Blood and stem-cell laboratories grow colonies in six-well plates and count them by eye through a microscope. It is slow, and two people rarely get the same number. They need an enclosed benchtop imager and counter. A technician puts in a plate with its lid on, closes the instrument and starts the run. A computer receives pictures of all six wells and does the counting.

Plates come warm and damp from an incubator, so their lids fog. They sometimes leak. The instrument stands under a shelf in a lit room and is wiped with 70% ethanol. The user wears gloves, adjusts focus by hand now and then, and expects it to stay set. Nothing may be driven while a hand can reach inside, and mains parts must need a tool to reach. A service engineer must be able to get a hand inside from the front without tools.

This is a premium instrument, and it should look and feel like one. The maker is a small laboratory-instrument workshop. It can't pay for steel moulds, and one fitter builds each unit with hand tools.

| Target | Limit |
|---|---|
| Volume | 100 a year |
| Space, also while loading | 550 wide, 400 deep, 400 mm high |
| Mass | 25 kg at most |
| Plate | standard 127.76 x 85.48 mm, about 22 high with lid; 2 x 3 wells of 35 mm at 39.1 mm pitch |
| Area imaged | every well, edge to edge |
| Smallest detail to show | 20 µm |
| Time for a plate | 10 minutes at most |
| Focus adjustment | 3 mm or more |
| Force to open for loading | 15 N at most |
| Force to lift the plate out | 10 N at most |
| Leak held clear of optics and drives | 20 ml |
| Supply, data | 100 to 240 V by IEC C14 inlet; USB |
| Room | 15 to 30 °C |

The designer's answer:

**What the plate asks for**

The wells span 78.2 + 35 = 113.2 mm one way and 39.1 + 35 = 74.1 mm the other. To show 20 µm I want two pixels on it. One fixed picture would then need about 11,300 x 7,400 pixels and a lens to match. A small camera with a 1x macro lens that takes tiles is far cheaper, so something has to move.

I could move the camera, but then the lamp on the other side of the plate must follow it exactly. I move the plate instead, and lens and lamp stay on one axis. The camera looks up from below. From above it would look through a fogged lid, and the lens would stand where the hand comes in. From below, fog only disturbs the lighting.

That gives the stack. Feet and base end at 24 mm, and electronics and camera fill the space up to a deck whose top is at 140. Two crossed slides of 46 mm each carry the plate carrier at 232. The lid ends at about 258, the lamp hangs near 300, and the roof closes the box at 347. The lens tip is 70 mm below the well floors, which is its working distance.

**One slide, used twice**

The long axis needs 113 mm of travel. The short one scans only 74, but the loading place lies further forward, 76 mm from the lens axis, and 76 + 37 is again 113. So one slide with 120 mm between its hard stops serves both, and the shop makes 200 of a kind.

A toothed belt on a 20-tooth, 2 mm pulley moves 40 mm a turn. That is 0.2 mm a full step and 25 µm at an eighth step, coarser than the detail I must place. A screw of 1 mm lead gives 1/200 = 5 µm a full step and holds itself with the motors asleep. At 10 turns a second it runs 10 mm/s. With tiles of about 5 mm a well takes some 50 moves of half a second, or 2.5 minutes of motion a plate. The rest of the ten minutes is for settling and exposure.

The screw is rolled M10 x 1 in stainless. It runs in two 626 bearings, with a 50 N wave spring taking out end float. The acetal nut has a second nut sprung away from it with about 25 N, so backlash and wear are taken up. Two 9 mm ball rails lie in a milled trough. A folded cover closes the top, and the table passes out through a slot at each side, so risers lift the load over the cover. An Oldham coupling forgives the motor's misalignment. A knob on each motor's tail moves the stage with the power off.

The light path must stay free, so the nest hangs 118 mm to the side of the upper slide. The upper bed also reaches well past its front support. Both cost stiffness, and I count the droop below.

**Holding the plate, and what leaks from it**

The nest is 86.2 x 128.4 mm, which leaves 0.6 to 0.7 mm of play. Two leaf springs push the plate into one corner. A shallow spring ramp would be dragged tighter by a rising plate. I use a hairpin whose ramp hangs 20 degrees off upright. With 2.45 N of preload and friction of 0.35, each nose presses with about 3.1 N as the plate rises. Four rubbing faces and the plate's weight then make 4 x 0.35 x 3.1 + 0.66 = 5 N.

Under the plate a sheet of borosilicate, sealed with silicone, closes the window. Between it and the plate's ledge there is room for 82 x 122 x 2.4 mm, or 24 ml.

**Focus and light**

A hand wheel turns a hollow brass shaft, and an eccentric with 2 mm of throw lifts the camera's sled: 4 mm in half a turn. Sled, camera and lens weigh about 3.8 N and a return spring adds 4 N, so the eccentric sees at most 7.8 x 2 = 16 N mm. A 15 N spring brakes the shaft on two faces at about 7 mm radius. Any friction above 0.08 holds the setting. The brightness knob's rod runs through the hollow shaft.

An LED ring lights the wells from above at a slant. The camera sees the black arm through the ring's 24 mm hole, so colonies shine on a dark ground. A 20 W foil warms an aluminium spreader 8 mm above the lid, with a separate 60 °C cut-out.

**A door under a shelf**

The opening takes in the corner of front and roof, so the hand comes from above and in front. A lid hinged at the back would be 149 mm deep and stand up to about 474 mm, through the shelf. The door therefore slides 166 mm to the left, inside the housing, on a ball rail. Magnets hold it shut. A reed switch in the door's jamb, in series with one behind the service hatch, is to disable the motor drivers; the circuit for that isn't in the model yet. The hatch is held by magnets and uncovers 132 x 178 mm.

**Housing without steel moulds**

Front, roof and door have rounded shapes that sheet can't give. At 100 a year I cast them and the hatch in polyurethane in silicone moulds, with brass inserts for threads. Castings shrink unevenly, so M4 screws pass 5.5 mm holes under washers.

Base and deck are routed from 10 mm aluminium plate. The base weighs about 3.9 kg and the deck 2.6. In steel they would add 12 to 13 kg and break the mass limit. Sheet panels stand in grooves. Two extruded corner posts, each with an M5 tie rod inside, clamp roof to base. Camera and stage share the deck, which stands on rubber mounts, so a knock on the bench moves them together.

The slides' beds, blocks and tables, the carrier and the sled are milled, round parts turned, and brackets laser cut and folded. I buy motors, guides, bearings, optics, heater, supply, inlet and switches. Mains stays under a screwed cover, and only 24 V leaves it.

**Building it**

The fitter starts with supply, controller, rear panel and mains cover on the base, then the pillars. The deck is built on the bench: focus column, camera, lower slide, upper slide, carrier, lamp. It drops on its mounts. Panels and posts follow. Roof, door and front go on as one unit, then tie rods and feet. Wheel and knob come last but for the hatch; their set screws are tightened through the open door.

**Check against the brief**

- Volume: the processes suit 100 a year; no steel moulds, though the posts need an extrusion die. Two units a week isn't shown; the fitter's hours are to be added up.
- Space: met but for the cables' plugs. 478 of 550 wide, 338.5 of 400 deep over wheel and door tab, 347 of 400 high, and the open door stays inside. Plugs and cable bends have 61.5 mm behind; they are to be measured, and angled ones chosen if they need more.
- Mass: about 19 kg by estimate; to be weighed.
- Plate and area: both axes reach every well edge inside the stops, with 113 of 120 mm. The window in the carrier ends only 1.1 mm outside the outer wells, so shading at their edges is to be tested; if it shows, the window must be wider.
- 20 µm detail: the step is fine enough; lens and camera are to be tested.
- Ten minutes: to be tested.
- Focus: met, 4 mm against 3. That it stays set hangs on the brake's friction; to be tested.
- Opening force: about 9 N by estimate; to be tested.
- Lifting force: about 5 N, nearer 8 with high friction; to be tested.
- Leak: met, 24 ml against 20, as long as the silicone holds. It must be wiped out from above.
- Supply: met. The bought supply takes 100 to 240 V through a C14 inlet. Data: met, two USB sockets.
- Room temperature, ethanol on the paint, fogging: to be tested. The spreader is 76 mm wide and covers only part of the lid at a time.
- Safety: the interlock's switches and the screwed mains cover are in. The circuit that stops the drivers has to be designed, also for a reed that sticks shut; the wiring is to be tested.
- Service access: met. The hatch comes off by hand. With the stage run to the right, there are 98 mm above the deck and 70 below it.
- Cost: not costed.
- Look and feel: for users to judge on a first unit.

Weak spots still open:

- The carrier's overhang bends and twists the upper bed. About 5 N at 75 mm gives some 0.035 mm of droop at the nest from that bed alone at the loading place, and less further back. The other parts' share and the lens's depth of field are to be worked out; if they clash, the bed needs a thicker floor. Sharpness across a plate has to be tried.
- Behind the lid there are 28 mm for a finger before the spreader, but the lamp's tip overhangs that space from 7 mm behind the lid, 40 mm up. Gloved loading needs a trial, and a smaller lamp if it fails.
- A slit at the end of the door's notch lets in a little light, and nothing is gas-tight. If pictures suffer, the slit needs a seal.
- The two slides have identical plugs, so their cables need labels.

design.py (build123d, millimetres) builds the pieces and their assembly, and ends with product, the parts list, where each made piece names the folder of its shop programs. Its other words: bodies: what moves as one, the first standing still; joins: how the copies of a body hold; joints: a tree, each at 0 in the pose drawn; after: joints that move first; holds_by: the pair that keeps a setting, or hand, or load; loose: taken away before the rest moves; stops: copies that meet at the end of a range; couples: gears, screws, belts and cables; followers: pushed along until they touch; springs: their two ends; cables: drawn only; order: each copy with the way it comes from, and how far; show: about six seconds of the product at work; prop: only held or worked on; bends: pressed aside as the other moves; yearly: how many are made in a year; spec: the ratings, loads, sizes and flows of such a product. Part 1 of 4:

FILE: design.py
"""Automated colony counter: an inverted scanning microscope for one 6-well plate. The front faces -x."""
from functools import cache
from math import cos, radians, sin, sqrt

from build123d import *


# Housing
WIDTH, DEPTH, HEIGHT = 478, 335, 347
SIDE_Y, REAR_X, FRONT_X = WIDTH / 2, DEPTH / 2, -DEPTH / 2
FOOT_D, FOOT_H, FOOT_R, PAD_D, PAD_T, PAD_HOLE = 45, 12, (5, 2), 35, 2, 12
BASE_Z, BASE_T, TOP_T = FOOT_H + PAD_T, 10, 12
FLOOR_Z, TOP_Z, SEAM_X = BASE_Z + BASE_T, HEIGHT - TOP_T, FRONT_X + 23
SHOULDER_R, CORNER_R, EDGE_R, WALL, RIM = 22, 25, 4, 6, 24
POST, POST_WALL, TIE_IN = 31.5, 3, 15
COVE_R, COVE_END, COVE_FRONT, COVE_Z = 4, 26, 18, (18.5, 341)
PANEL_T, PANEL_IN, PANEL_LAP, GROOVE_W, GROOVE_DEEP = 2, 7.5, 3.5, 2.5, 4
PANEL_X, PANEL_Y = (SEAM_X - PANEL_LAP, REAR_X - POST + PANEL_LAP), SIDE_Y - POST + PANEL_LAP
PANEL_Z, PANEL_H = FLOOR_Z - GROOVE_DEEP, TOP_Z - FLOOR_Z + GROOVE_DEEP + PANEL_LAP
FEET = [(x, y) for x in (-133.5, 140.5) for y in (-210, 210)]
TIES = [(REAR_X - TIE_IN, s * (SIDE_Y - TIE_IN)) for s in (-1, 1)]
NUT_BORE, NUT_DEEP, INSERT_L, LUG, LUG_H, TOP_LUG_H, LUG_X = 13, 6, 8, 20, 12, 5, SEAM_X + 11
LUG_HOLE, TIE_HOLE, WASHER_T, TIE_WASHER_T, HOLLOW_Y = 5.5, 6.6, 0.8, 1, SIDE_Y - 13  # wide holes under washers take up the castings' shrinkage
BASE_LUGS, TOP_LUGS = [(LUG_X, y) for y in (-175, 0, 175)], [(LUG_X, y) for y in (-200, 80, 200)]

# Front: bay, door, hatch, switch plate and wheel
BAY_Y, BAY_W, BAY_DEEP, BAY_Z, BAY_END, BAY_R = -59, 226, 9, 40, 10, 12
BAY_X = FRONT_X + BAY_DEEP
DOOR_T, DOOR_X, DOOR_Z, SILL_Z, OPENING, WELL_X = 5, -151, 325, 252, 164, -6
DOOR_TRAVEL, DOOR_GAP, DOOR_LAP, DOOR_TAIL, CHEEK, TAPE_T = 166, 1, 4, 8, 14, 0.8  # it slides left into the housing
OPENING_Y = (BAY_Y - OPENING / 2, BAY_Y + OPENING / 2)
DOOR_Y, JAMB_Y, TRACK_Z = (OPENING_Y[0] - DOOR_LAP, OPENING_Y[1] + DOOR_TAIL), OPENING_Y[0] - CHEEK, SILL_Z - DOOR_LAP - DOOR_GAP
TAB_X, TAB_Y, TAB_Z, TAB_W, TAB_H = -171, OPENING_Y[0] + DOOR_GAP, SILL_Z + DOOR_GAP, 8, 22
DIMPLE_Y, DIMPLE_PITCH, DIMPLES, DIMPLE_ROWS, DIMPLE_R, DIMPLE_DEEP = -121.5, 15, 10, (258, 269), 7, 1.8
RIB_W, RIB_H, CATCH_X, REED_X, CATCH_Z, REED_D, REED_L = 7, 13, -40, -100, DOOR_Z - 6.5, 6, 20
BEAM_X, BEAM_Z, BEAM_L, BEAM_H, BEAM_W, BEAM_T, BEAM_BOSS_D, BEAM_TIES = 3, 332, 222, 70, 25, 5, 16, (165, 123)
HANGER_L, GUIDE_Z, DOOR_RAIL_L, DOOR_RAIL_HOLES = 44, 308, 215, (-100, -40, 40, 100)
GUIDE_Y = DOOR_Y[1] - HANGER_L / 2
BEAM_Y, BEAM_HOLES = GUIDE_Y + DOOR_TRAVEL / 2, [(16, y) for y in (-78, 78)]
BEAM_BOSSES = [(BEAM_X + x, BEAM_Y + y) for x, y in BEAM_HOLES]
HATCH_Y, HATCH_Z, HATCH_W, HATCH_H, HATCH_T, HATCH_R, LEDGE = 140, 149, 156, 202, 5, 8, 12
HATCH_MAGNETS = [(x, s * (HATCH_H - LEDGE) / 2) for s in (-1, 1) for x in (-55, 55)]
MAGNET_D, MAGNET_H, CATCH_GAP, HATCH_GAP, GLUE_PLAY = 6, 3, 0.2, 0.5, 0.2  # grade N42
HATCH_REEDS = [(0, s * (HATCH_H - LEDGE) / 2) for s in (-1, 1)]  # all magnets of the hatch face one way, so that it works either way up
NOTCH, NOTCH_X, NOTCH_DEEP, NOTCH_WALL = 20, HATCH_W / 2 + 2, HATCH_T + 10, 4
SWITCH_Y, SWITCH_Z, SWITCH_W, SWITCH_H, SWITCH_T, SWITCH_DEEP = -14.5, 76, 65, 37, 1.5, 2
ROCKER, ROCKER_D, ROCKER_KEY, LAMPS, LAMP_D = (-17, -3), 20, (1.8, 2.2), [(4, -3), (20, -3)], 8
ROCKER_SWING, PIVOT_DEEP, PIVOT_D, PIVOT_L, STEM_W, STEM_L, PLUNGER_D, PLUNGER_L, ROCKER_PLAY = 12, 1, 1.6, 18.8, 5, 11, 3, 6, 0.1
BLADE_DEEP, BLADE_L, BLADE_W, BLADE_T, BLADE_R, BLADE_FLANK, BLADE_SLOPE = 14, 10, 4, 0.4, 0.6, 1, 45  # from the rocker's pivot
WHEEL_Y, WHEEL_Z, WHEEL_X, WHEEL_D, WHEEL_T = -111, 157, -171, 88, 11.5
DISH_D, STEP_D, STEP_DEEP, DISH_FLOOR_D, DISH_DEEP = 56, 50, 11, 40, 17
BARREL_D, BARREL_L, HUB_D, WHEEL_L, HUB_SCREW, HUB_KEY_HOLE = 60, 21, 26, 57, 47, 4
THUMB_R, THUMB_CIRCLE, THUMB_Z, THUMBS = 8, 42, 3, 6
KNOB_D, KNOB_T, KNOB_R, KNOB_L, KNOB_HUB, ROD_DEEP, ROD_SCREW, ROD_LEAD_IN = 30, 8, 2, 36, 11.9, 11, 31, 1

# Deck, on pillars and rubber mounts
DECK_Z, DECK_T, DECK_X, DECK_Y, DECK_NOTCH, DECK_R, REBATE_W, REBATE_DEEP = 140, 10, (-135, 156), (-165, 215), (126, 204), 7, 6, 3
DECK_OUTLINE = [(DECK_X[0], DECK_Y[0]), (DECK_X[1], DECK_Y[0]), (DECK_X[1], DECK_NOTCH[1]), DECK_NOTCH, (DECK_NOTCH[0], DECK_Y[1]), (DECK_X[0], DECK_Y[1])]
PILLARS = [(x, y) for x in (-112, 141) for y in (-148, 196)]
PILLAR_D, MOUNT_H, MOUNT_STUD, SLOT_L, SLOT_IN, RECESS_L, RECESS_W, RECESS_DEEP = 20, 15, 15, 22, 6, 50, 15, 4
PILLAR_H = DECK_Z - DECK_T - MOUNT_H - FLOOR_Z
SLOTS, RECESSES = ([(x, y + (out if y > 0 else -out)) for x, y in PILLARS] for out in (-SLOT_IN, 4))
PLUG_WINDOW, OBLONG, OBLONG_R = (60, 170, 78, 55, 10), (138, 133, 24, 76, 12), 2  # x, y, length, width, radius
LENS_WINDOW, WIRE_WINDOW = (-15.5, -80, 55, 48, 8), (85, -128, 30, 36, 8)

# Slide, twice: x runs toward the motor from mid-travel, z = 0 under the bed
TRAVEL, OVERRUN, LEAD, SLIDE_W, SLIDE_H, AXIS_Z, TABLE_L = 120, 3, 1, 56, 46, 33, 44
BLOCK_X, BLOCK_W, BLOCK_CHAMFER, END_T, END_TOP, MOTOR_BLOCK_T, MOTOR_TOP = (TRAVEL + TABLE_L) / 2, 52, 2, 12, 11.5, 35, 21
BED_X, BED_T, BED_H, TROUGH_W = (-BLOCK_X - END_T, BLOCK_X + MOTOR_BLOCK_T + 13), 7, 16, BLOCK_W + 0.4
RAIL_W, RAIL_H, RAIL_L, RAIL_Y, RAIL_PITCH, RAIL_HOLES = 9, 6.5, 162, 15, 20, (-70, 10, 70)  # MGN9 rail
CARRIAGE_L, CARRIAGE_W, CARRIAGE_H, CARRIAGE_TAP = 40, 20, 10, 3  # MGN9H carriage; its screws end 0.5 off the floor
CARRIAGE_HOLES = [(x, y) for x in (-8, 8) for y in (-7.5, 7.5)]
RAIL_SCREWS = [(x, s * RAIL_Y) for s in (-1, 1) for x in RAIL_HOLES]
TABLE_SCREWS = [(x, s * RAIL_Y + y) for s in (-1, 1) for x, y in CARRIAGE_HOLES]
TABLE_Z, TABLE_T, WING_X, WING_R = BED_T + CARRIAGE_H, 7, -52, 3.5
RISER_X, RISER_Y, RISER_L, RISER_W, RISER_H, RISER_HOLES = -10, 36.5, 24, 12, SLIDE_H - TABLE_Z - TABLE_T, (-7.5, 7.5)
BAR_TIP, BAR_W, BAR_CHAMFER, BAR_SCREW = -65, 16, 6, -36  # from the middle of its two through holes
BAR_Y = RISER_Y + (BAR_W - RISER_W) / 2
TABLE_TAPS, STACK_SCREWS = ([(RISER_X + x, y) for x in RISER_HOLES for y in (-RISER_Y, far)] for far in (RISER_Y, BAR_Y))
BLOCK_SCREW_Y = 21
BLOCK_SCREWS = [(x, s * BLOCK_SCREW_Y) for x in (-BLOCK_X - END_T / 2, BLOCK_X + MOTOR_BLOCK_T / 2) for s in (-1, 1)]
HOOD_T, HOOD_SKIRT, HOOD_TAB, HOOD_TAB_H, HOOD_SCREW, HOOD_TAP, HOOD_GAP = 1.5, 19.5, 10, 15, 5, 6, 0.3  # the slide's cover
HOOD_Z, HOOD_HALF = AXIS_Z + END_TOP - HOOD_T, BLOCK_W / 2 + 0.02
NUT_W, NUT_H, NUT_L, TAKE_UP_H, TAKE_UP_L, NUT_GAP, NUT_FACE, CUP_D, CUP_DEEP = 29, 18, 22, 17.6, 14, 4, 2, 14, 5
NUT_SCREWS = [(-14.5, y) for y in (-9.5, 9.5)]
SCREW_D, THREAD_L, NECK_D, JOURNAL_D, SCREW_END = 10, 160, 8.5, 6, BLOCK_X + 16  # thread M10 x 1
BEARING_D, BEARING_W, SHOULDER_D, PRELOAD_H = 19, 6, 14, 1.6  # bearing 626, and the fitted height of its wave spring
MOTOR_W, MOTOR_L, MOTOR_SHAFT, SHAFT_OUT, MOTOR_SINK, PILOT_D, CHAMBER_D, CHAMBER_DEEP = 42, 33, 5, 15, 4, 22, 22.1, 27  # NEMA 17
MOTOR_HOLES, OUTLET = [(x, y) for x in (-15.5, 15.5) for y in (-15.5, 15.5)], (20, 3, 9)
COUPLING_D, OLDHAM_L, OLDHAM_HUB, OLDHAM_X, OLDHAM_SCREWS = 16, 18, 7, BLOCK_X + 9, (3.5, 14.5)
PORT_X, PORT_D, DUCT_Z, DUCT_D = OLDHAM_X + OLDHAM_L / 2 - BLOCK_X, 16, 11, 5  # ways for the coupling's key and for the home switch's lead
SENSOR_X, SENSOR, SENSOR_SCREWS, SENSOR_SINK, HAND_D, HAND_T = 66, (24, 8, 9), (-8, 0), 4, 38, 10
SOCKET_D, SOCKET_PITCH, SOCKET_L, SOCKET_Z, ELBOW_Z, GLAND_X = 12, 1, 6, 15, 31, (16.5, 29)  # M16 socket with an M12 x 1 panel thread
LID_T, LID_OVER, LID_DROP, LID_R, LID_TAP, LID_SCREWS = 6, 12, 8.5, 3, 7, [(x, y) for x in (5.5, 19.5) for y in (-21.5, 21.5)]  # from the motor block's inner face
JUNCTION_W, JUNCTION_T, JUNCTION_H, JUNCTION_SINK, BOSS_W, BOSS_T, WAY_D, WAY_Z = (-SLIDE_W / 2, 38), 17, 40, 5.5, 24, 6, 4, 12
JUNCTION_SCREWS = [(x, z) for x in (-9, 9) for z in (4, 13)]

LOWER_X, LOWER_Y, UPPER_X, LOAD_X, OPTIC_X, OPTIC_Y, PARK = 38, 28, -46, -85, -9, -80, OVERRUN - TRAVEL / 2
UPPER_Y, PARK_Y, CARRIER_Z = LOWER_Y - PARK - RISER_X, OPTIC_Y - PARK, DECK_Z + 2 * SLIDE_H
REACH, TO_DOOR, MOUNT_X = UPPER_Y - PARK_Y, PARK_Y - BAY_Y, LOWER_X - RISER_Y - UPPER_X
BED_TAPS = [(x, y) for x in (-MOUNT_X, MOUNT_X, MOUNT_X + RISER_Y + BAR_Y) for y in RISER_HOLES]

# Carrier with its SBS nest, and the SBS 6-well plate
CARRIER_T, CARRIER_X, CARRIER_Y, CARRIER_R, CARRIER_SINK = 12, (-53, 63), (-76, REACH - SLIDE_W / 2 - 3), 7, 5.5
NEST_X, NEST_Y, NEST_DEEP, NEST_R, LEAD_IN, VIEW_X, VIEW_Y = 86.2, 128.4, 7, 3.5, 1, 77, 117
VIEW_R, SUMP, SUMP_DEEP, FINGER_DEEP, GLASS_T, GLASS_PLAY = 6.5, (82, 122), 10.5, 6, 1.1, 0.4
RELIEF_D, FINGER_W, A1_MARK, MARK_D = 8, 26, (54, 74), 4
RELIEFS = [(sx * (NEST_X / 2 - 2), sy * (NEST_Y / 2 - 2)) for sx in (-1, 1) for sy in (-1, 1)]
CARRIER_SCREWS = [(UPPER_X + PARK - LOAD_X + x, REACH + y) for x, y in TABLE_TAPS]
TONGUE = (UPPER_X + PARK - LOAD_X + TABLE_L / 2 - LID_OVER - 2, REACH + RISER_Y + 8)
CARRIER_OUTLINE = [(CARRIER_X[0], CARRIER_Y[0]), (CARRIER_X[1], CARRIER_Y[0]), (CARRIER_X[1], CARRIER_Y[1]), (TONGUE[0], CARRIER_Y[1]), TONGUE, (CARRIER_X[0], TONGUE[1])]
PLATE_X, PLATE_Y, PLATE_H, WELL_D, WELL_PITCH = 85.48, 127.76, 20, 35, 39.1
SPRING_T, SPRING_W, SPRING_R, SPRING_HEEL, SPRING_FLAT, SPRING_RISE, SPRING_RAMP, SPRING_TAIL = 0.3, 6, 1.5, 4, 6, 3.5, 11, 1
SPRING_UP, SPRING_DOWN, SPRING_NOSE, SPRING_PRELOAD = 80, 70, 45, 7  # degrees
SPRING_REACH = SPRING_FLAT + (2 * SPRING_R + SPRING_T) * sin(radians(SPRING_UP)) + SPRING_RISE * cos(radians(SPRING_UP)) + SPRING_RAMP * cos(radians(SPRING_DOWN)) + SPRING_R + SPRING_T
SPRINGS = [(PLATE_X - NEST_X / 2 + SPRING_REACH, -32, 180), (0, PLATE_Y - NEST_Y / 2 + SPRING_REACH, 270)]  # x, y, heading
SPRING_SLOTS, SPRING_SLOT_DEEP = [(SPRINGS[0][0] - 14, SPRINGS[0][1], 20, 8), (SPRINGS[1][0], SPRINGS[1][1] - 14, 8, 20)], 9

# Optics and focus
CAMERA_W, CAMERA_H, CAMERA_Z, LENS_D, LENS_L = 44, 40, 96, 34, 74
CAMERA_HOLES = [(x, z) for x in (-10, 10) for z in (-30, -10)]
SLED_T, SLED_SINK, SLED_Z, SLED_W, FOCUS_RAIL_L, FOCUS_RAIL_HOLES = 6, 2.5, 178, 28, 75, (-30, 30)
SLED_X = OPTIC_X - CAMERA_W / 2 - SLED_T
COLUMN_X, COLUMN_T, BLOCK_HALF, FRONT_BLOCK_X = SLED_X - CARRIAGE_H, 12, 20, -100
SHAFT_H, RAIL_OFF = WHEEL_Z - DECK_Z, OPTIC_Y - WHEEL_Y
COLUMN_SCREWS, FRONT_BLOCK_SCREWS = (-13, 20), (-13, 13)
COLUMN_TAPS = [(RAIL_OFF, SLED_Z - WHEEL_Z + z) for z in FOCUS_RAIL_HOLES]
SHAFT_D, SHAFT_PLAY, TUBE_D, TUBE_BORE, SHAFT_X, THRUST_T, DRAG_L = 12, 0.05, 16, 8, (-134, SLED_X + 8), 1, 12
CAM_D, CAM_T, THROW = 24, 8, 2
LUG_Z, SLED_TOP = WHEEL_Z + CAM_D / 2 - SLED_Z, 14
STOP_X, STOP_W, STOP_T, STOP_END, STOP_SCREW_L, STOP_RISE, STOP_SCREWS = SLED_X + SLED_T / 2, 25, 6, 7, 30, THROW + 0.5, (-7, 7)
COLUMN_Z = SLED_Z + SLED_TOP + STOP_RISE + STOP_SCREW_L - STOP_T
SLED_HOLES = [(y, x) for x, y in CARRIAGE_HOLES] + [(x, CAMERA_Z - SLED_Z + z) for x, z in CAMERA_HOLES]
SLED_OUTLINE = [(-SLED_W / 2, -118), (SLED_W / 2, -118), (SLED_W / 2, SLED_TOP), (-RAIL_OFF - 12, SLED_TOP), (-RAIL_OFF - 12, LUG_Z), (-SLED_W / 2, LUG_Z)]
SHEET_T, POT_X, POT_HOLE, POT_OFF, BRACKET_W, BRACKET_H, BRACKET_L = 2, 2, 7.2, 4, 22, 28, 30
BRACKET_SCREWS, POT_LUG, ROD_D, ROD_L = [(23, -5.5), (23, 5.5)], 7.8, 5, 127
COUPLING_L, COUPLING_STEP, COUPLING_SCREWS = 20, 9, (4.5, 15.5)

# Coil springs: wire, outside, active coils, free and fitted length
NUT_SPRING = (1.1, 13.5, 4, 28.5, NUT_GAP + 2 * CUP_DEEP)  # 25 N, more than it takes to drive a table
DRAG_SPRING = (1.2, 15, 4, 21, DRAG_L)  # 15 N
RETURN_SPRING = (0.5, 6, 14, 43.5, COLUMN_Z - SLED_Z - SLED_TOP)  # 4 N

# Light and heater
STAND_X, STAND_T, STAND_W, STAND_H, STAND_SCREWS = 116, 20, 40, 160, (-11, 11)
ARM_T, RING_D, RING_HOLE, RING_TAB, RING_SCREWS, BOARD_T = 8, 54, 24, (64, 32), [(33, -10), (33, 10)], 1.6
SPREADER_Z, SPREADER_T, SPREADER_W, SPREADER_X, APERTURE, FLANGE_H, FLANGE_HOLE = 266, 4, 76, -6, 36, 26, 18
ARM_Z, RING_PLUG, BREAK_T, BREAK_H, SPREADER_R = DECK_Z + STAND_H, 55, 3, 18, 5

# Electrics
SUPPLY_AT, SUPPLY, SUPPLY_HOLES, SUPPLY_SINK = (104, -34), (97, 129, 30), [(0, -33), (0, 33)], 3
COVER_T, COVER_X, COVER_Y, COVER_W, COVER_H, COVER_LIP, COVER_GAP = 1.5, (50, REAR_X - PANEL_IN - PANEL_T / 2), -49, 172, 72, 18, 0.3
COVER_SCREWS, COVER_HOLE, CLINCH_D, GROMMET, GROMMET_D = (-70, 70), 10, 5.4, (20, 46), 10
COVER_TAPS = [(COVER_X[0] - COVER_HOLE, COVER_Y + y) for y in COVER_SCREWS]
COVER_HOLES = [(COVER_Y + y, FLOOR_Z + COVER_H + COVER_HOLE - PANEL_Z) for y in COVER_SCREWS]
BASE_EARTH, DECK_EARTH, SIDE_EARTH, STUD_FLANGE, MAINS_TIE = (50, -190), (115, -150), (100, 115), 0.8, (80, -118)
POST_TIE, BEAM_TIE_Z, STAND_TIE_Z = (218, 194), 272, 230
BOARD_AT, BOARD, STANDOFF_H, BOARD_USB = (-25, 85), (130, 90), 10, 18
BOARD_HOLES = [(sx * (BOARD[0] / 2 - 5), sy * (BOARD[1] / 2 - 5)) for sx in (-1, 1) for sy in (-1, 1)]
HEADERS = {"supply": (-45, -38), "heater": (-30, -38), "thermistor": (-18, -38), "ring": (-6, -38), "fan": (6, -38), "dial": (19, -38), "door": (32, -38), "lamps": (46, -38),
           "x slide": (-38, 38), "y slide": (-8, 38)}
INLET, INLET_CUT, INLET_L, EARTHS, TOOTHED_T, FAN, FAN_W, FAN_T = (-116, 42), (28, 48), 57, [(-80, 55), (-172, 92)], 0.5, (80, 58), 60, 15  # on the rear panel
STUD_Y = SIDE_Y - PANEL_IN - PANEL_T / 2 - STUD_FLANGE
FAN_HOLES = [(FAN[0] + x, FAN[1] + y) for x in (-25, 25) for y in (-25, 25)]
USB, USB_CUT, USB_EARS = [(150, 70), (150, 40)], (13, 12), (-14, 14)
VENT_W, VENTS = 4, [(FAN[0], FAN[1] + 7 * k, 54 - 2 * k * k) for k in range(-3, 4)] + [(x, 14 + 7 * k, 54) for x in (-172, -10) for k in range(9)]  # all below the deck

# Metric screws by size: pitch, tap drill, clearance hole, counterbore and its depth, cap head, key
PITCH, CORE, CLEAR = {3: 0.5, 4: 0.7, 5: 0.8, 6: 1}, {3: 2.5, 4: 3.3, 5: 4.2, 6: 5}, {3: 3.4, 4: 4.5, 5: 5.5, 6: 6.6}
TAP_DEEP, LONG_TAP, RAIL_TAP, PILLAR_TAP = 10, 12, 7, 20
SINK_D, SINK, HEAD, KEY = {3: 6, 4: 8, 6: 11}, {3: 3.5, 4: 4.5, 6: 6.5}, {3: 5.5, 4: 7, 6: 10}, {3: 2.5, 4: 3, 6: 5}

ON, UNDER = (Align.CENTER, Align.CENTER, Align.MIN), (Align.CENTER, Align.CENTER, Align.MAX)
FLIP, TO_REAR, TO_FRONT = Rot(180, 0, 0), Plane.YZ.location, Plane(origin=(0, 0, 0), x_dir=(0, -1, 0), z_dir=(-1, 0, 0)).location
TO_X, TO_Y, TO_NEG_X, TO_NEG_Y = Rot(0, 90, 0), Rot(-90, 0, 0), Rot(0, -90, 0), Rot(90, 0, 0)


def span(x, y, z):
    """A box between pairs of limits."""
    return Solid.make_box(x[1] - x[0], y[1] - y[0], z[1] - z[0], Plane((x[0], y[0], z[0])))


def at(z, points):
    return [Pos(x, y, z) for x, y, *_ in points]


def tapped(size, depth):
    """A blind tapped hole along -z, drilled three pitches deeper."""
    return Solid.make_cylinder(size / 2, depth, Plane(FLIP)).fuse(Solid.make_cylinder(CORE[size] / 2, depth + 3 * PITCH[size], Plane(FLIP)))


def bore(d, depth):
    """A flat-bottomed hole along -z."""
    return Solid.make_cylinder(d / 2, depth, Plane(FLIP))


def sunk(size, depth=None):
    """A through hole along -z, counterbored for a cap screw."""
    return bore(CLEAR[size], 50).fuse(bore(SINK_D[size], depth or SINK[size]))


def cut(tool, places):
    """Takes the tool out of the part that is being built, at each place."""
    add([place * tool for place in places], mode=Mode.SUBTRACT)


# ---- Housing
@cache
def housing():
    """The outer body that front, top, base and posts share: bay, and a cove and a groove round each panel."""
    with BuildPart() as bay:
        add(span((FRONT_X - 20, BAY_END), (BAY_Y - BAY_W / 2, BAY_Y + BAY_W / 2), (BAY_Z, HEIGHT + 20)))
        with BuildSketch(Plane.XZ) as floor:
            with Locations((BAY_X, HEIGHT - BAY_DEEP)):
                Rectangle(DEPTH, HEIGHT, align=(Align.MIN, Align.MAX))
            fillet(floor.vertices().group_by(Axis.X)[0].sort_by(Axis.Y)[-1], SHOULDER_R - BAY_DEEP)
        extrude(amount=WIDTH, both=True, mode=Mode.SUBTRACT)
        fillet(bay.edges().filter_by(Axis.X).group_by(Axis.Z)[0] + bay.edges().filter_by(Axis.Z).group_by(Axis.X)[-1], BAY_R)
        fillet(bay.edges().filter_by(Axis.Y).group_by(Axis.Z)[0].sort_by(Axis.X)[-1], COVE_R)
    with BuildPart() as coves:
        add(span((FRONT_X + COVE_FRONT, REAR_X - COVE_END), (SIDE_Y - COVE_R, SIDE_Y + 4 * COVE_R), COVE_Z))
        mirror(about=Plane.XZ)
        add(span((REAR_X - COVE_R, REAR_X + 4 * COVE_R), (COVE_END - SIDE_Y, SIDE_Y - COVE_END), COVE_Z))
        add([s.fillet(COVE_R, s.edges()) for s in coves.solids()], mode=Mode.REPLACE)
    with BuildPart() as body:
        add(span((FRONT_X, REAR_X), (-SIDE_Y, SIDE_Y), (BASE_Z, HEIGHT)))
        fillet(body.edges().filter_by(Axis.Z).group_by(Axis.X)[-1], CORNER_R)
        fillet(body.edges().filter_by(Axis.Y).group_by(Axis.X)[0].sort_by(Axis.Z)[-1], SHOULDER_R)
        fillet(body.faces().sort_by(Axis.Z)[0].edges() + body.edges().filter_by(Axis.Z).group_by(Axis.X)[0], EDGE_R)
        add(bay.part, mode=Mode.SUBTRACT)
        fillet(body.edges(Select.NEW), 3)
        add(coves.part, mode=Mode.SUBTRACT)
        with BuildSketch(Plane.XY.offset(PANEL_Z)):
            with Locations([(sum(PANEL_X) / 2, s * (SIDE_Y - PANEL_IN)) for s in (-1, 1)]):
                SlotCenterToCenter(PANEL_X[1] - PANEL_X[0], GROOVE_W)
            with Locations((REAR_X - PANEL_IN, 0)):
                SlotCenterToCenter(2 * PANEL_Y, GROOVE_W, rotation=90)
        extrude(amount=TOP_Z + GROOVE_DEEP - PANEL_Z, mode=Mode.SUBTRACT)
    return body.part


def moved(origin, points):
    return [(origin[0] + x, origin[1] + y) for x, y in points]


def make_base():
    with BuildPart() as base:
        add(housing() & span((SEAM_X, REAR_X), (-WIDTH, WIDTH), (0, FLOOR_Z)))
        for d, places in ((LUG_HOLE, BASE_LUGS), (TIE_HOLE, TIES), (CLEAR[6], PILLARS), (CLEAR[3], moved(SUPPLY_AT, SUPPLY_HOLES)), (6, FEET), (4, [BASE_EARTH] + COVER_TAPS), (3, moved(BOARD_AT, BOARD_HOLES))):
            cut(bore(d, BASE_T), at(FLOOR_Z, places))
        cut(bore(NUT_BORE, NUT_DEEP), at(BASE_Z + NUT_DEEP, TIES))
        cut(bore(SINK_D[6], SINK[6]), at(BASE_Z + SINK[6], PILLARS))
        cut(bore(SINK_D[3], SUPPLY_SINK), at(BASE_Z + SUPPLY_SINK, moved(SUPPLY_AT, SUPPLY_HOLES)))
    return base.part


def make_front():
    with BuildPart() as front:
        add(housing() & span((FRONT_X, SEAM_X), (-WIDTH, WIDTH), (0, HEIGHT)))
        add(span((FRONT_X, SEAM_X), OPENING_Y, (SILL_Z, HEIGHT)), mode=Mode.SUBTRACT)
        fillet([e for e in front.edges(Select.NEW) if e.center().X < SEAM_X - 0.1], 2)
        with BuildSketch(Plane.YZ.offset(BAY_X + WALL)):  # hollow behind its wall, but for the door's track and the jamb that it shuts on
            with Locations((0, FLOOR_Z + LUG_H)):
                RectangleRounded(2 * HOLLOW_Y, DOOR_Z + DOOR_GAP - FLOOR_Z - LUG_H, 8, align=(Align.CENTER, Align.MIN))
            with Locations((JAMB_Y, TRACK_Z - WALL)):
                Rectangle(WIDTH, WALL, align=(Align.MIN, Align.MIN), mode=Mode.SUBTRACT)
                Rectangle(DOOR_Y[0] - JAMB_Y, HEIGHT, align=(Align.MIN, Align.MIN), mode=Mode.SUBTRACT)
        extrude(amount=RIM, mode=Mode.SUBTRACT)
        with BuildSketch(Plane.YZ.offset(FRONT_X + WALL)):  # beside the bay and over the hatch it is cored to the same wall
            for y0, y1, z0 in ((-HOLLOW_Y, BAY_Y - BAY_W / 2 - WALL, FLOOR_Z + LUG_H), (BAY_Y + BAY_W / 2 + WALL, HOLLOW_Y, HATCH_Z + HATCH_H / 2 + WALL)):
                with Locations((y0, z0)):
                    RectangleRounded(y1 - y0, TOP_Z - LUG_H - z0, 8, align=(Align.MIN, Align.MIN))
        extrude(amount=BAY_DEEP, mode=Mode.SUBTRACT)
        for z, high, lugs in ((FLOOR_Z, LUG_H, BASE_LUGS), (TOP_Z - TOP_LUG_H, TOP_LUG_H, TOP_LUGS)):
            with BuildSketch(Plane.XY.offset(z)):
                with Locations(lugs):
                    Circle(LUG / 2)
                    Rectangle(LUG_X - SEAM_X, LUG, align=(Align.MAX, Align.CENTER))
            extrude(amount=high)
        cut(bore(4 + 2, INSERT_L), at(FLOOR_Z + INSERT_L, BASE_LUGS))
        cut(bore(4, LUG_H), at(FLOOR_Z + LUG_H, BASE_LUGS))
        cut(bore(LUG_HOLE, TOP_LUG_H), at(TOP_Z, TOP_LUGS))
        with BuildSketch(Plane.XY.offset(PANEL_Z)):  # the grooves run out below, so that the front lifts off
            with Locations([(sum(PANEL_X) / 2, s * (SIDE_Y - PANEL_IN)) for s in (-1, 1)]):
                SlotCenterToCenter(PANEL_X[1] - PANEL_X[0], GROOVE_W)
        extrude(amount=-BASE_T, mode=Mode.SUBTRACT)
        # The left cheek's notch takes the tab of the open door
        add(span((FRONT_X, SEAM_X), (BAY_Y, TAB_Y + TAB_W + DOOR_TRAVEL), (SILL_Z, TAB_Z + TAB_H + DOOR_GAP)), mode=Mode.SUBTRACT)
        # Hatch seat with its finger notch, switch recess and wheel hole
        with BuildSketch(HATCH_PLANE.offset(-NOTCH_DEEP)):
            with Locations((NOTCH_X, 0)):
                RectangleRounded(NOTCH + 2 * NOTCH_WALL, NOTCH + 2 * NOTCH_WALL, 3 + NOTCH_WALL)
        extrude(amount=-NOTCH_WALL)
        with BuildSketch(HATCH_PLANE):
            RectangleRounded(HATCH_W + 1, HATCH_H + 1, HATCH_R + 0.5)
        extrude(amount=-HATCH_T, mode=Mode.SUBTRACT)
        with BuildSketch(HATCH_PLANE):
            RectangleRounded(HATCH_W - 2 * LEDGE, HATCH_H - 2 * LEDGE, HATCH_R)
        extrude(amount=-RIM, mode=Mode.SUBTRACT)
        with BuildSketch(HATCH_PLANE):
            with Locations((NOTCH_X, 0)):
                RectangleRounded(NOTCH, NOTCH, 3)
        extrude(amount=-NOTCH_DEEP, mode=Mode.SUBTRACT)
        cut(bore(MAGNET_D + GLUE_PLAY, MAGNET_H + HATCH_GAP), [HATCH_PLANE.location * p for p in at(-HATCH_T, HATCH_MAGNETS)])
        cut(bore(REED_D + GLUE_PLAY, RIM), [HATCH_PLANE.location * Pos(*HATCH_REEDS[0])])
        with BuildSketch(SWITCH_PLANE):
            RectangleRounded(SWITCH_W + 1, SWITCH_H + 1, 3.5)
        extrude(amount=SWITCH_DEEP, mode=Mode.SUBTRACT)
        with BuildSketch(SWITCH_PLANE):
            RectangleRounded(SWITCH_W - 8, SWITCH_H - 8, 2)
        extrude(amount=-WALL, mode=Mode.SUBTRACT)
        cut(bore(BARREL_D + 4, RIM), [Pos(FRONT_X, WHEEL_Y, WHEEL_Z) * TO_FRONT])
    return front.part


TOP_INSERTS = [(4, TOP_Z, TOP_LUGS), (4, BEAM_Z, BEAM_BOSSES), (5, TOP_Z, TIES)]


def make_top():
    with BuildPart() as top:
        add(housing() & span((SEAM_X, REAR_X), (-WIDTH, WIDTH), (TOP_Z, HEIGHT)))
        with BuildSketch(Plane.XY.offset(TOP_Z)) as hollow:
            with Locations(((SEAM_X + REAR_X) / 2, 0)):
                Rectangle(REAR_X - SEAM_X - 2 * RIM, WIDTH - 2 * RIM)
            with Locations((BAY_END + WALL, BAY_Y)):
                Rectangle(DEPTH, BAY_W + 2 * WALL, align=(Align.MAX, Align.CENTER), mode=Mode.SUBTRACT)
            fillet(hollow.vertices(), 10)
        extrude(amount=TOP_T - WALL, mode=Mode.SUBTRACT)
        # The door's well: the door passes under its cheeks, and shuts on a jamb with catch and switch
        well = (SEAM_X, BEAM_X - DOOR_GAP)
        add(span(well, (JAMB_Y, OPENING_Y[1] + CHEEK), (DOOR_Z + DOOR_GAP, TOP_Z)))
        add(span(well, (JAMB_Y, DOOR_Y[0]), (DOOR_Z - RIB_H, TOP_Z)))
        add(span((SEAM_X, WELL_X), OPENING_Y, (DOOR_Z, HEIGHT)), mode=Mode.SUBTRACT)
        fillet(top.edges(Select.LAST).group_by(Axis.Z)[-1], 2)
        cut(bore(MAGNET_D + GLUE_PLAY, MAGNET_H + CATCH_GAP), [Pos(CATCH_X, DOOR_Y[0], CATCH_Z) * TO_Y])
        cut(bore(REED_D + GLUE_PLAY, CHEEK), [Pos(REED_X, DOOR_Y[0], CATCH_Z) * TO_Y])
        with Locations(at(BEAM_Z, BEAM_BOSSES)):
            Cylinder(BEAM_BOSS_D / 2, HEIGHT - WALL - BEAM_Z, align=ON)
        for size, z, places in TOP_INSERTS:
            cut(bore(size + 2, INSERT_L), at(z + INSERT_L, places))
    return top.part


def make_post():
    """An extruded corner with a groove for each panel, flat inner walls and a port for the tie rod; its origin is the centre of the corner."""
    centre, port, inner = Pos(REAR_X - CORNER_R, SIDE_Y - CORNER_R, FLOOR_Z), CORNER_R - TIE_IN, CORNER_R - PANEL_IN - GROOVE_W / 2 - POST_WALL
    room = inner + POST - CORNER_R - POST_WALL
    with BuildPart() as post:
        add(centre.inverse() * (housing() & span((REAR_X - POST, REAR_X), (SIDE_Y - POST, SIDE_Y), (FLOOR_Z, TOP_Z))))
        fillet(post.edges().filter_by(Axis.Z).sort_by_distance((-POST, -POST, 0))[0], 2)
        with BuildSketch():
            Circle(CORNER_R - POST_WALL)
            with Locations((2, 2)):
                Rectangle(POST, POST, align=(Align.MIN, Align.MIN), mode=Mode.INTERSECT)
            with Locations((inner, inner)):
                Rectangle(room, room, align=(Align.MAX, Align.MAX))
            with Locations((port, port)):
                Circle(CLEAR[5] / 2 + 2.5, mode=Mode.SUBTRACT)
                Rectangle(POST, POST_WALL, rotation=45, align=(Align.MIN, Align.CENTER), mode=Mode.SUBTRACT)
                Circle(CLEAR[5] / 2)
        extrude(amount=HEIGHT, mode=Mode.SUBTRACT)
    return post.part


def make_side_panel():
    with BuildPart() as panel:
        with BuildSketch():
            Rectangle(PANEL_X[1] - PANEL_X[0], PANEL_H, align=(Align.MIN, Align.MIN))
        extrude(amount=PANEL_T)
    return panel.part


def make_rear_panel():
    with BuildPart() as panel:
        with BuildSketch():
            Rectangle(2 * PANEL_Y, PANEL_H, align=(Align.CENTER, Align.MIN))
            for size, places in ((INLET_CUT, [INLET]), (USB_CUT, USB)):
                with Locations(places):
                    RectangleRounded(*size, 1, mode=Mode.SUBTRACT)
            for x, y, length in VENTS:
                with Locations((x, y)):
                    SlotOverall(length, VENT_W, mode=Mode.SUBTRACT)
            for d, places in ((CLEAR[4], FAN_HOLES + COVER_HOLES), (CLEAR[3], [(x + e, y) for x, y in USB for e in USB_EARS]), (4, EARTHS)):
                with Locations(places):
                    Circle(d / 2, mode=Mode.SUBTRACT)
        extrude(amount=PANEL_T)
    return panel.part


DOOR_AT = Pos(DOOR_X, DOOR_Y[0], DOOR_Z)


def make_door():
    """An L with a flat, dimpled face; its origin is the right end of its upper front edge."""
    width, deep, high, hanger = DOOR_Y[1] - DOOR_Y[0], WELL_X + DOOR_LAP - DOOR_X, DOOR_Z - SILL_Z + DOOR_LAP, BEAM_X - CARRIAGE_H - DOOR_X
    with BuildPart() as door:
        with BuildSketch(Plane.XZ) as side:
            Polygon((0, 0), (0, -high), (DOOR_T, -high), (DOOR_T, -DOOR_T), (deep, -DOOR_T), (deep, 0), align=None)
            fillet(side.vertices().group_by(Axis.Y)[-1].sort_by(Axis.X)[0], 2)
        extrude(amount=-width)
        with Locations([(DIMPLE_DEEP - DIMPLE_R, DIMPLE_Y - DOOR_Y[0] + k * DIMPLE_PITCH, z - DOOR_Z) for z in DIMPLE_ROWS for k in range(DIMPLES + 1)]):
            Sphere(DIMPLE_R, rotation=(0, 0, 180), mode=Mode.SUBTRACT)
        with BuildSketch(Plane.XZ.offset(DOOR_Y[0] - TAB_Y)) as tab:
            with Locations((0, TAB_Z - DOOR_Z)):
                Rectangle(DOOR_X - TAB_X, TAB_H, align=(Align.MAX, Align.MIN))
            fillet(tab.vertices().group_by(Axis.X)[0], 4)
        extrude(amount=-TAB_W)
        # A rib with the magnets for catch and switch, and the hanger that is screwed to the carriage
        add(span((DOOR_T, hanger), (0, RIB_W), (-RIB_H, -DOOR_T)))
        add(span((hanger - DOOR_T, hanger), (width - HANGER_L, width), (2 * (GUIDE_Z - DOOR_Z) + DOOR_T, -DOOR_T)))
        cut(bore(MAGNET_D + GLUE_PLAY, MAGNET_H), [Pos(x - DOOR_X, 0, CATCH_Z - DOOR_Z) * TO_NEG_Y for x in (CATCH_X, REED_X)])
        cut(bore(CLEAR[3], DOOR_T), [Pos(hanger, width - HANGER_L / 2 + y, GUIDE_Z - DOOR_Z + z) * TO_X for y, z in CARRIAGE_HOLES])
    return door.part


def make_cross_member():
    """An angle under the top: the door's rail on its front, a pair of tie mounts on its back. Its origin is the middle of its heel, and z runs down its web."""
    with BuildPart() as beam:
        with BuildSketch(Plane.XZ):
            Rectangle(BEAM_T, BEAM_H, align=(Align.MIN, Align.MIN))
            Rectangle(BEAM_W, BEAM_T, align=(Align.MIN, Align.MIN))
        extrude(amount=BEAM_L / 2, both=True)
        cut(bore(LUG_HOLE, BEAM_T), at(BEAM_T, BEAM_HOLES))
        cut(bore(3, BEAM_T), [Pos(BEAM_T, y, BEAM_Z - GUIDE_Z) * TO_X for y in DOOR_RAIL_HOLES])
    return beam.part


def make_hatch():
    with BuildPart() as hatch:
        with BuildSketch():
            RectangleRounded(HATCH_W, HATCH_H, HATCH_R)
        extrude(amount=HATCH_T)
        fillet(hatch.faces().sort_by(Axis.Z)[-1].edges(), 1)
        cut(bore(MAGNET_D + GLUE_PLAY, MAGNET_H), at(MAGNET_H, HATCH_MAGNETS + HATCH_REEDS))
    return hatch.part


def make_switch_plate():
    with BuildPart() as plate:
        with BuildSketch():
            RectangleRounded(SWITCH_W, SWITCH_H, 3)
            for d, places in ((ROCKER_D, [ROCKER]), (LAMP_D, LAMPS)):
                with Locations(places):
                    Circle(d / 2 + 0.1, mode=Mode.SUBTRACT)
            with Locations((ROCKER[0] - ROCKER_D / 2, ROCKER[1])):  # for the switch's rib
                Rectangle(*ROCKER_KEY, mode=Mode.SUBTRACT)
        extrude(amount=SWITCH_T)
    return plate.part


def make_foot():
    with BuildPart() as foot:
        Cylinder(FOOT_D / 2, FOOT_H, align=ON)
        fillet(foot.faces().sort_by(Axis.Z)[0].edges(), FOOT_R[0])
        fillet(foot.faces().sort_by(Axis.Z)[-1].edges(), FOOT_R[1])
        cut(sunk(6), [FLIP])
    return foot.part


def make_pad():
    return tube(PAD_D, PAD_HOLE, PAD_T)


def tube(d, hole, length):
    with BuildPart() as part:
        Cylinder(d / 2, length, align=ON)
        Hole(hole / 2)
    return part.part


# ---- Deck and slides
def make_pillar():
    with BuildPart() as pillar:
        Cylinder(PILLAR_D / 2, PILLAR_H, align=ON)
        chamfer(pillar.edges().filter_by(GeomType.CIRCLE), 0.5)
        cut(tapped(6, PILLAR_TAP), [FLIP, Pos(0, 0, PILLAR_H)])
    return pillar.part


def on_lower(points, x=0):
    """Places on the lower slide, or on its table at x, as places on the deck."""
    return [(LOWER_X + b, LOWER_Y - x - a) for a, b in points]


JUNCTION_TAPS = on_lower([(BED_X[0] - z, -x) for x, z in JUNCTION_SCREWS])
BRACKET_TAPS = moved((POT_X, WHEEL_Y - POT_OFF), BRACKET_SCREWS)
DECK_SCREWS = ([(COLUMN_X - COLUMN_T / 2, WHEEL_Y + y) for y in COLUMN_SCREWS] + [(FRONT_BLOCK_X - COLUMN_T / 2, WHEEL_Y + y) for y in FRONT_BLOCK_SCREWS]
               + [(STAND_X, OPTIC_Y + y) for y in STAND_SCREWS])
BED_SCREWS = on_lower(BED_TAPS[:4])
KEY_WINDOWS = [(x, y, 14, 30, 7) for x, y in on_lower([(RISER_X, -RISER_Y), (RISER_X, BAR_Y)], PARK)]  # for the screws of the upper slide
DECK_WINDOWS = [PLUG_WINDOW, OBLONG, LENS_WINDOW, WIRE_WINDOW, *KEY_WINDOWS]

def make_deck():
    with BuildPart() as deck:
        with BuildSketch() as outline:
            Polygon(*DECK_OUTLINE, align=None)
            fillet(outline.vertices().sort_by_distance((*DECK_NOTCH, 0))[:1] + outline.vertices().filter_by_position(Axis.Y, DECK_Y[0], 0), DECK_R)
            for x, y, length, width, r in DECK_WINDOWS:
                with Locations((x, y)):
                    SlotOverall(width, length, rotation=90, mode=Mode.SUBTRACT) if 2 * r == length else RectangleRounded(length, width, r, mode=Mode.SUBTRACT)
            with Locations(SLOTS):
                SlotOverall(SLOT_L, CLEAR[6], rotation=90, mode=Mode.SUBTRACT)
        extrude(amount=-DECK_T)
        fillet(deck.faces().sort_by(Axis.Z)[-1].inner_wires().sort_by_distance((*OBLONG[:2], 0))[0].edges(), OBLONG_R)
        with BuildSketch(), Locations(RECESSES):  # each nut lies in a recessed slot, as wide as its socket
            SlotOverall(RECESS_L, RECESS_W, rotation=90)
        extrude(amount=-RECESS_DEEP, mode=Mode.SUBTRACT)
        add(span(DECK_X, (DECK_Y[1] - REBATE_W, DECK_Y[1]), (-REBATE_DEEP, 0)), mode=Mode.SUBTRACT)
        for d, places in ((4, [DECK_EARTH]), (3, BRACKET_TAPS + JUNCTION_TAPS), (CLEAR[4], DECK_SCREWS + BED_SCREWS)):
            cut(bore(d, DECK_T), at(0, places))
    return deck.part


SENSOR_TAPS = [(SENSOR_X + x, 0) for x in SENSOR_SCREWS]


def make_bed():
    """A trough; the table passes between its walls and the cover's skirts."""
    with BuildPart() as bed:
        add(span(BED_X, (-SLIDE_W / 2, SLIDE_W / 2), (0, BED_H)))
        add(span(BED_X, (-TROUGH_W / 2, TROUGH_W / 2), (BED_T, BED_H)), mode=Mode.SUBTRACT)
        cut(bore(3, BED_T), at(BED_T, RAIL_SCREWS + SENSOR_TAPS))
        cut(bore(4, BED_T), at(BED_T, BED_TAPS))
        cut(sunk(4), [p * FLIP for p in at(0, BLOCK_SCREWS)])
    return bed.part


def bearing_block(thick, top, seat):
    """The origin is on the screw's axis, in the face toward the table; y is up."""
    with BuildPart() as block:
        add(span((-BLOCK_W / 2, BLOCK_W / 2), (BED_T - AXIS_Z, top), (-thick, 0)))
        chamfer(block.edges().filter_by(Axis.Z).group_by(Axis.Y)[-1], BLOCK_CHAMFER)
        CounterBoreHole(SHOULDER_D / 2, BEARING_D / 2, seat)
        cut(tapped(4, TAP_DEEP), [Pos(s * BLOCK_SCREW_Y, BED_T - AXIS_Z, -thick / 2) * TO_NEG_Y for s in (-1, 1)])
        cut(tapped(3, HOOD_TAP), [Pos(s * BLOCK_W / 2, 0, -HOOD_SCREW) * way for s, way in ((-1, TO_NEG_X), (1, TO_X))])
    return block.part


def make_end_block():
    """A wave spring behind its bearing presses the screw against the bearing in the motor block."""
    return bearing_block(END_T, END_TOP, BEARING_W + PRELOAD_H)


def make_motor_block():
    with BuildPart() as block:
        add(bearing_block(MOTOR_BLOCK_T, MOTOR_TOP, BEARING_W))
        cut(bore(CHAMBER_D, CHAMBER_DEEP), [Pos(0, 0, -MOTOR_BLOCK_T) * FLIP])  # centres the NEMA 17 pilot; the coupling takes up the rest
        cut(sunk(3, MOTOR_SINK), at(0, MOTOR_HOLES))
        cut(bore(DUCT_D, MOTOR_BLOCK_T), [Pos(0, DUCT_Z - AXIS_Z)])
        cut(bore(PORT_D, MOTOR_TOP), [Pos(0, MOTOR_TOP, -PORT_X) * TO_Y])
        cut(tapped(3, LID_TAP), [Pos(y, MOTOR_TOP, -x) * TO_Y for x, y in LID_SCREWS])
    return block.part


HOOD_L, HOOD_LEGS = 2 * (BLOCK_X - HOOD_GAP), [(HOOD_HALF - HOOD_T, -90), (HOOD_SKIRT - 2 * HOOD_T, 0)]


def make_slide_cover():
    """A channel over screw and rails, with a tab on the flank of each block; y runs along the slide, and the origin is under the middle of its roof."""
    with BuildPart() as cover:
        add(bent(0, HOOD_LEGS, HOOD_T, HOOD_T, HOOD_L))
        add(span((HOOD_HALF, HOOD_HALF + HOOD_T), (-BLOCK_X - HOOD_TAB, BLOCK_X + HOOD_TAB), (HOOD_T - HOOD_SKIRT, HOOD_T - HOOD_SKIRT + HOOD_TAB_H)))
        cut(bore(CLEAR[3], HOOD_T), [Pos(HOOD_HALF + HOOD_T, s * (BLOCK_X + HOOD_SCREW), AXIS_Z - HOOD_Z) * TO_X for s in (-1, 1)])
        mirror(about=Plane.YZ)
    return cover.part


def make_socket_cover():
    """It closes the upper motor block and carries the socket; its origin is on the block's top, over the inner face."""
    with BuildPart() as lid:
        add(span((-LID_OVER, MOTOR_BLOCK_T), (-SLIDE_W / 2, SLIDE_W / 2), (-LID_DROP, LID_T)))
        fillet(lid.edges().filter_by(Axis.Z), LID_R)
        add(span((-HOOD_GAP, MOTOR_BLOCK_T), (-SLIDE_W / 2, SLIDE_W / 2), (-LID_DROP, 0)), mode=Mode.SUBTRACT)
        add(span((PORT_X, MOTOR_BLOCK_T), (-DUCT_D / 2, DUCT_D / 2), (0, LID_T / 2)), mode=Mode.SUBTRACT)  # for the leads
        cut(bore(SOCKET_D, LID_T), [Pos(PORT_X, 0, LID_T)])
        cut(sunk(3), at(LID_T, LID_SCREWS))
    return lid.part


BOSS_Z = (SOCKET_Z - BOSS_W / 2, SOCKET_Z + BOSS_W / 2)


def make_connector_block():
    """It closes the lower slide's end and carries the socket on a square boss; the origin is on the deck at the bed's end, and y is up."""
    with BuildPart() as block:
        add(span(JUNCTION_W, (0, JUNCTION_H), (0, JUNCTION_T)))
        add(span((-BOSS_W / 2, BOSS_W / 2), BOSS_Z, (JUNCTION_T, JUNCTION_T + BOSS_T)))
        cut(bore(SOCKET_D, JUNCTION_T + BOSS_T), [Pos(0, SOCKET_Z, JUNCTION_T + BOSS_T)])
        cut(bore(WAY_D, SLIDE_W / 2), [Pos(JUNCTION_W[0], WAY_Z, JUNCTION_T / 2) * TO_NEG_X])  # for the leads
        cut(sunk(3, JUNCTION_SINK), [Pos(x, JUNCTION_H, z) * TO_Y for x, z in JUNCTION_SCREWS])
    return block.part


def table(outline, taps, holes=()):
    with BuildPart() as plate:
        add(extrude(outline, TABLE_T, mode=Mode.PRIVATE))
        cut(sunk(3), at(TABLE_T, TABLE_SCREWS))
        for d, places in ((3, NUT_SCREWS), (4, taps), (CLEAR[4], holes)):
            cut(bore(d, TABLE_T), at(TABLE_T, places))
    return plate.part


def make_upper_table():
    return table(Rectangle(TABLE_L, 2 * RISER_Y + RISER_W), TABLE_TAPS)


def make_lower_table():
    """Its rear wing runs on past the end block, under the bar."""
    end, front, wing = TABLE_L / 2, -RISER_Y - RISER_W / 2, (BAR_Y - BAR_W / 2, BAR_Y + BAR_W / 2)
    with BuildSketch() as outline:
        Polygon((-end, front), (end, front), (end, wing[1]), (WING_X, wing[1]), (WING_X, wing[0]), (-end, wing[0]), align=None)
        fillet(outline.vertices().sort_by_distance((-end, wing[0], 0))[0], WING_R)
    return table(outline.sketch, [(RISER_X + BAR_SCREW, BAR_Y)], STACK_SCREWS)


def make_riser():
    """It lifts a table's load over the slide's cover."""
    with BuildPart() as riser:
        Box(RISER_L, RISER_W, RISER_H, align=ON)
        cut(bore(CLEAR[4], RISER_H), [Pos(x, 0, RISER_H) for x in RISER_HOLES])
    return riser.part


def make_stage_bar():
    """The rear riser of the lower table: it carries the upper slide's motor end, and stands out over the deck's window."""
    with BuildPart() as bar:
        add(span((BAR_TIP, RISER_L / 2), (-BAR_W / 2, BAR_W / 2), (0, RISER_H)))
        chamfer(bar.edges().filter_by(Axis.Z).group_by(Axis.X)[0].sort_by(Axis.Y)[-1], BAR_CHAMFER)
        cut(bore(CLEAR[4], RISER_H), [Pos(x, 0, RISER_H) for x in RISER_HOLES])
        cut(sunk(4), [Pos(BAR_SCREW, 0, RISER_H)])
    return bar.part


def nut_block(height, length):
    """The origin is in the face with the spring's cup."""
    with BuildPart() as nut:
        Box(NUT_W, height, length, align=UNDER)
        CounterBoreHole(SCREW_D / 2, CUP_D / 2, CUP_DEEP)
    return nut.part


def make_lead_nut():
    with BuildPart() as nut:
        add(nut_block(NUT_H, NUT_L))
        cut(sunk(3), [Pos(y, NUT_H / 2, x - NUT_FACE) * TO_Y for x, y in NUT_SCREWS])
    return nut.part


def make_take_up_nut():
    """Sprung away from the lead nut, it takes up play and wear; the table under it keeps it from turning."""
    return nut_block(TAKE_UP_H, TAKE_UP_L)


def coil(wire, outside, coils, free, fitted):
    return tube(outside, outside - 2 * wire, fitted)


def make_nut_spring():
    return coil(*NUT_SPRING)


SCREW_STEPS = [(JOURNAL_D, -BLOCK_X - BEARING_W, -BLOCK_X), (NECK_D, -BLOCK_X, -THREAD_L / 2), (SCREW_D, -THREAD_L / 2, THREAD_L / 2), (NECK_D, THREAD_L / 2, BLOCK_X),
               (JOURNAL_D, BLOCK_X, BLOCK_X + BEARING_W), (JOURNAL_D - 0.03, BLOCK_X + BEARING_W, SCREW_END)]


def stepped(steps):
    """A round piece along z, from (diameter, from, to) steps."""
    with BuildPart() as part:
        for d, z0, z1 in steps:
            with Locations((0, 0, z0)):
                Cylinder(d / 2, z1 - z0, align=ON)
    return part.part


def make_lead_screw():
    with BuildPart() as screw:
        add(stepped(SCREW_STEPS))
        chamfer(screw.edges().filter_by(GeomType.CIRCLE).group_by(SortBy.RADIUS)[-1], 0.7)
        chamfer([screw.faces().sort_by(Axis.Z)[k].edge() for k in (0, -1)], 0.4)
    return screw.part


def make_motor_knob():
    with BuildPart() as knob:
        Cylinder(HAND_D / 2, HAND_T, align=ON)
        chamfer(knob.edges().filter_by(GeomType.CIRCLE), 1)
        Hole(MOTOR_SHAFT / 2)
        cut(bore(4, HAND_D / 2), [Pos(0, HAND_D / 2, HAND_T / 2) * TO_Y])
    return knob.part


def make_carrier():
    floor = CARRIER_T - NEST_DEEP
    with BuildPart() as carrier:
        with BuildSketch() as outline:
            Polygon(*CARRIER_OUTLINE, align=None)
            fillet(outline.vertices(), CARRIER_R)
            RectangleRounded(VIEW_X, VIEW_Y, VIEW_R, mode=Mode.SUBTRACT)
        extrude(amount=CARRIER_T)
        with BuildSketch(Plane.XY.offset(floor)):
            RectangleRounded(NEST_X, NEST_Y, NEST_R)
        extrude(amount=NEST_DEEP, mode=Mode.SUBTRACT)
        chamfer(carrier.faces().sort_by(Axis.Z)[-1].inner_wires()[0].edges(), LEAD_IN)
        cut(bore(RELIEF_D, NEST_DEEP), at(CARRIER_T, RELIEFS))
        add(span(CARRIER_X, (-FINGER_W / 2, FINGER_W / 2), (CARRIER_T - FINGER_DEEP, CARRIER_T)), mode=Mode.SUBTRACT)
        with BuildSketch(Plane.XY.offset(CARRIER_T)):
            RectangleRounded(*SUMP, CARRIER_R)
        extrude(amount=-SUMP_DEEP, mode=Mode.SUBTRACT)
        with BuildSketch(Plane.XY.offset(CARRIER_T)):
            for x, y, length, width in SPRING_SLOTS:
                with Locations((x, y)):
                    RectangleRounded(length, width, NEST_R)
        extrude(amount=-SPRING_SLOT_DEEP, mode=Mode.SUBTRACT)
        cut(bore(3, CARRIER_T), at(CARRIER_T, SPRINGS))
        cut(sunk(4, CARRIER_SINK), at(CARRIER_T, CARRIER_SCREWS))
        cut(Solid.make_cone(MARK_D / 2, 0, MARK_D / 2, Plane(FLIP)), [Pos(*A1_MARK, CARRIER_T)])
    return carrier.part


def make_nest_glass():
    """Sealed into the carrier with silicone, it keeps what leaks from the plate off lens, slides and deck."""
    with BuildPart() as glass:
        with BuildSketch():
            RectangleRounded(SUMP[0] - GLASS_PLAY, SUMP[1] - GLASS_PLAY, CARRIER_R)
        extrude(amount=GLASS_T)
    return glass.part
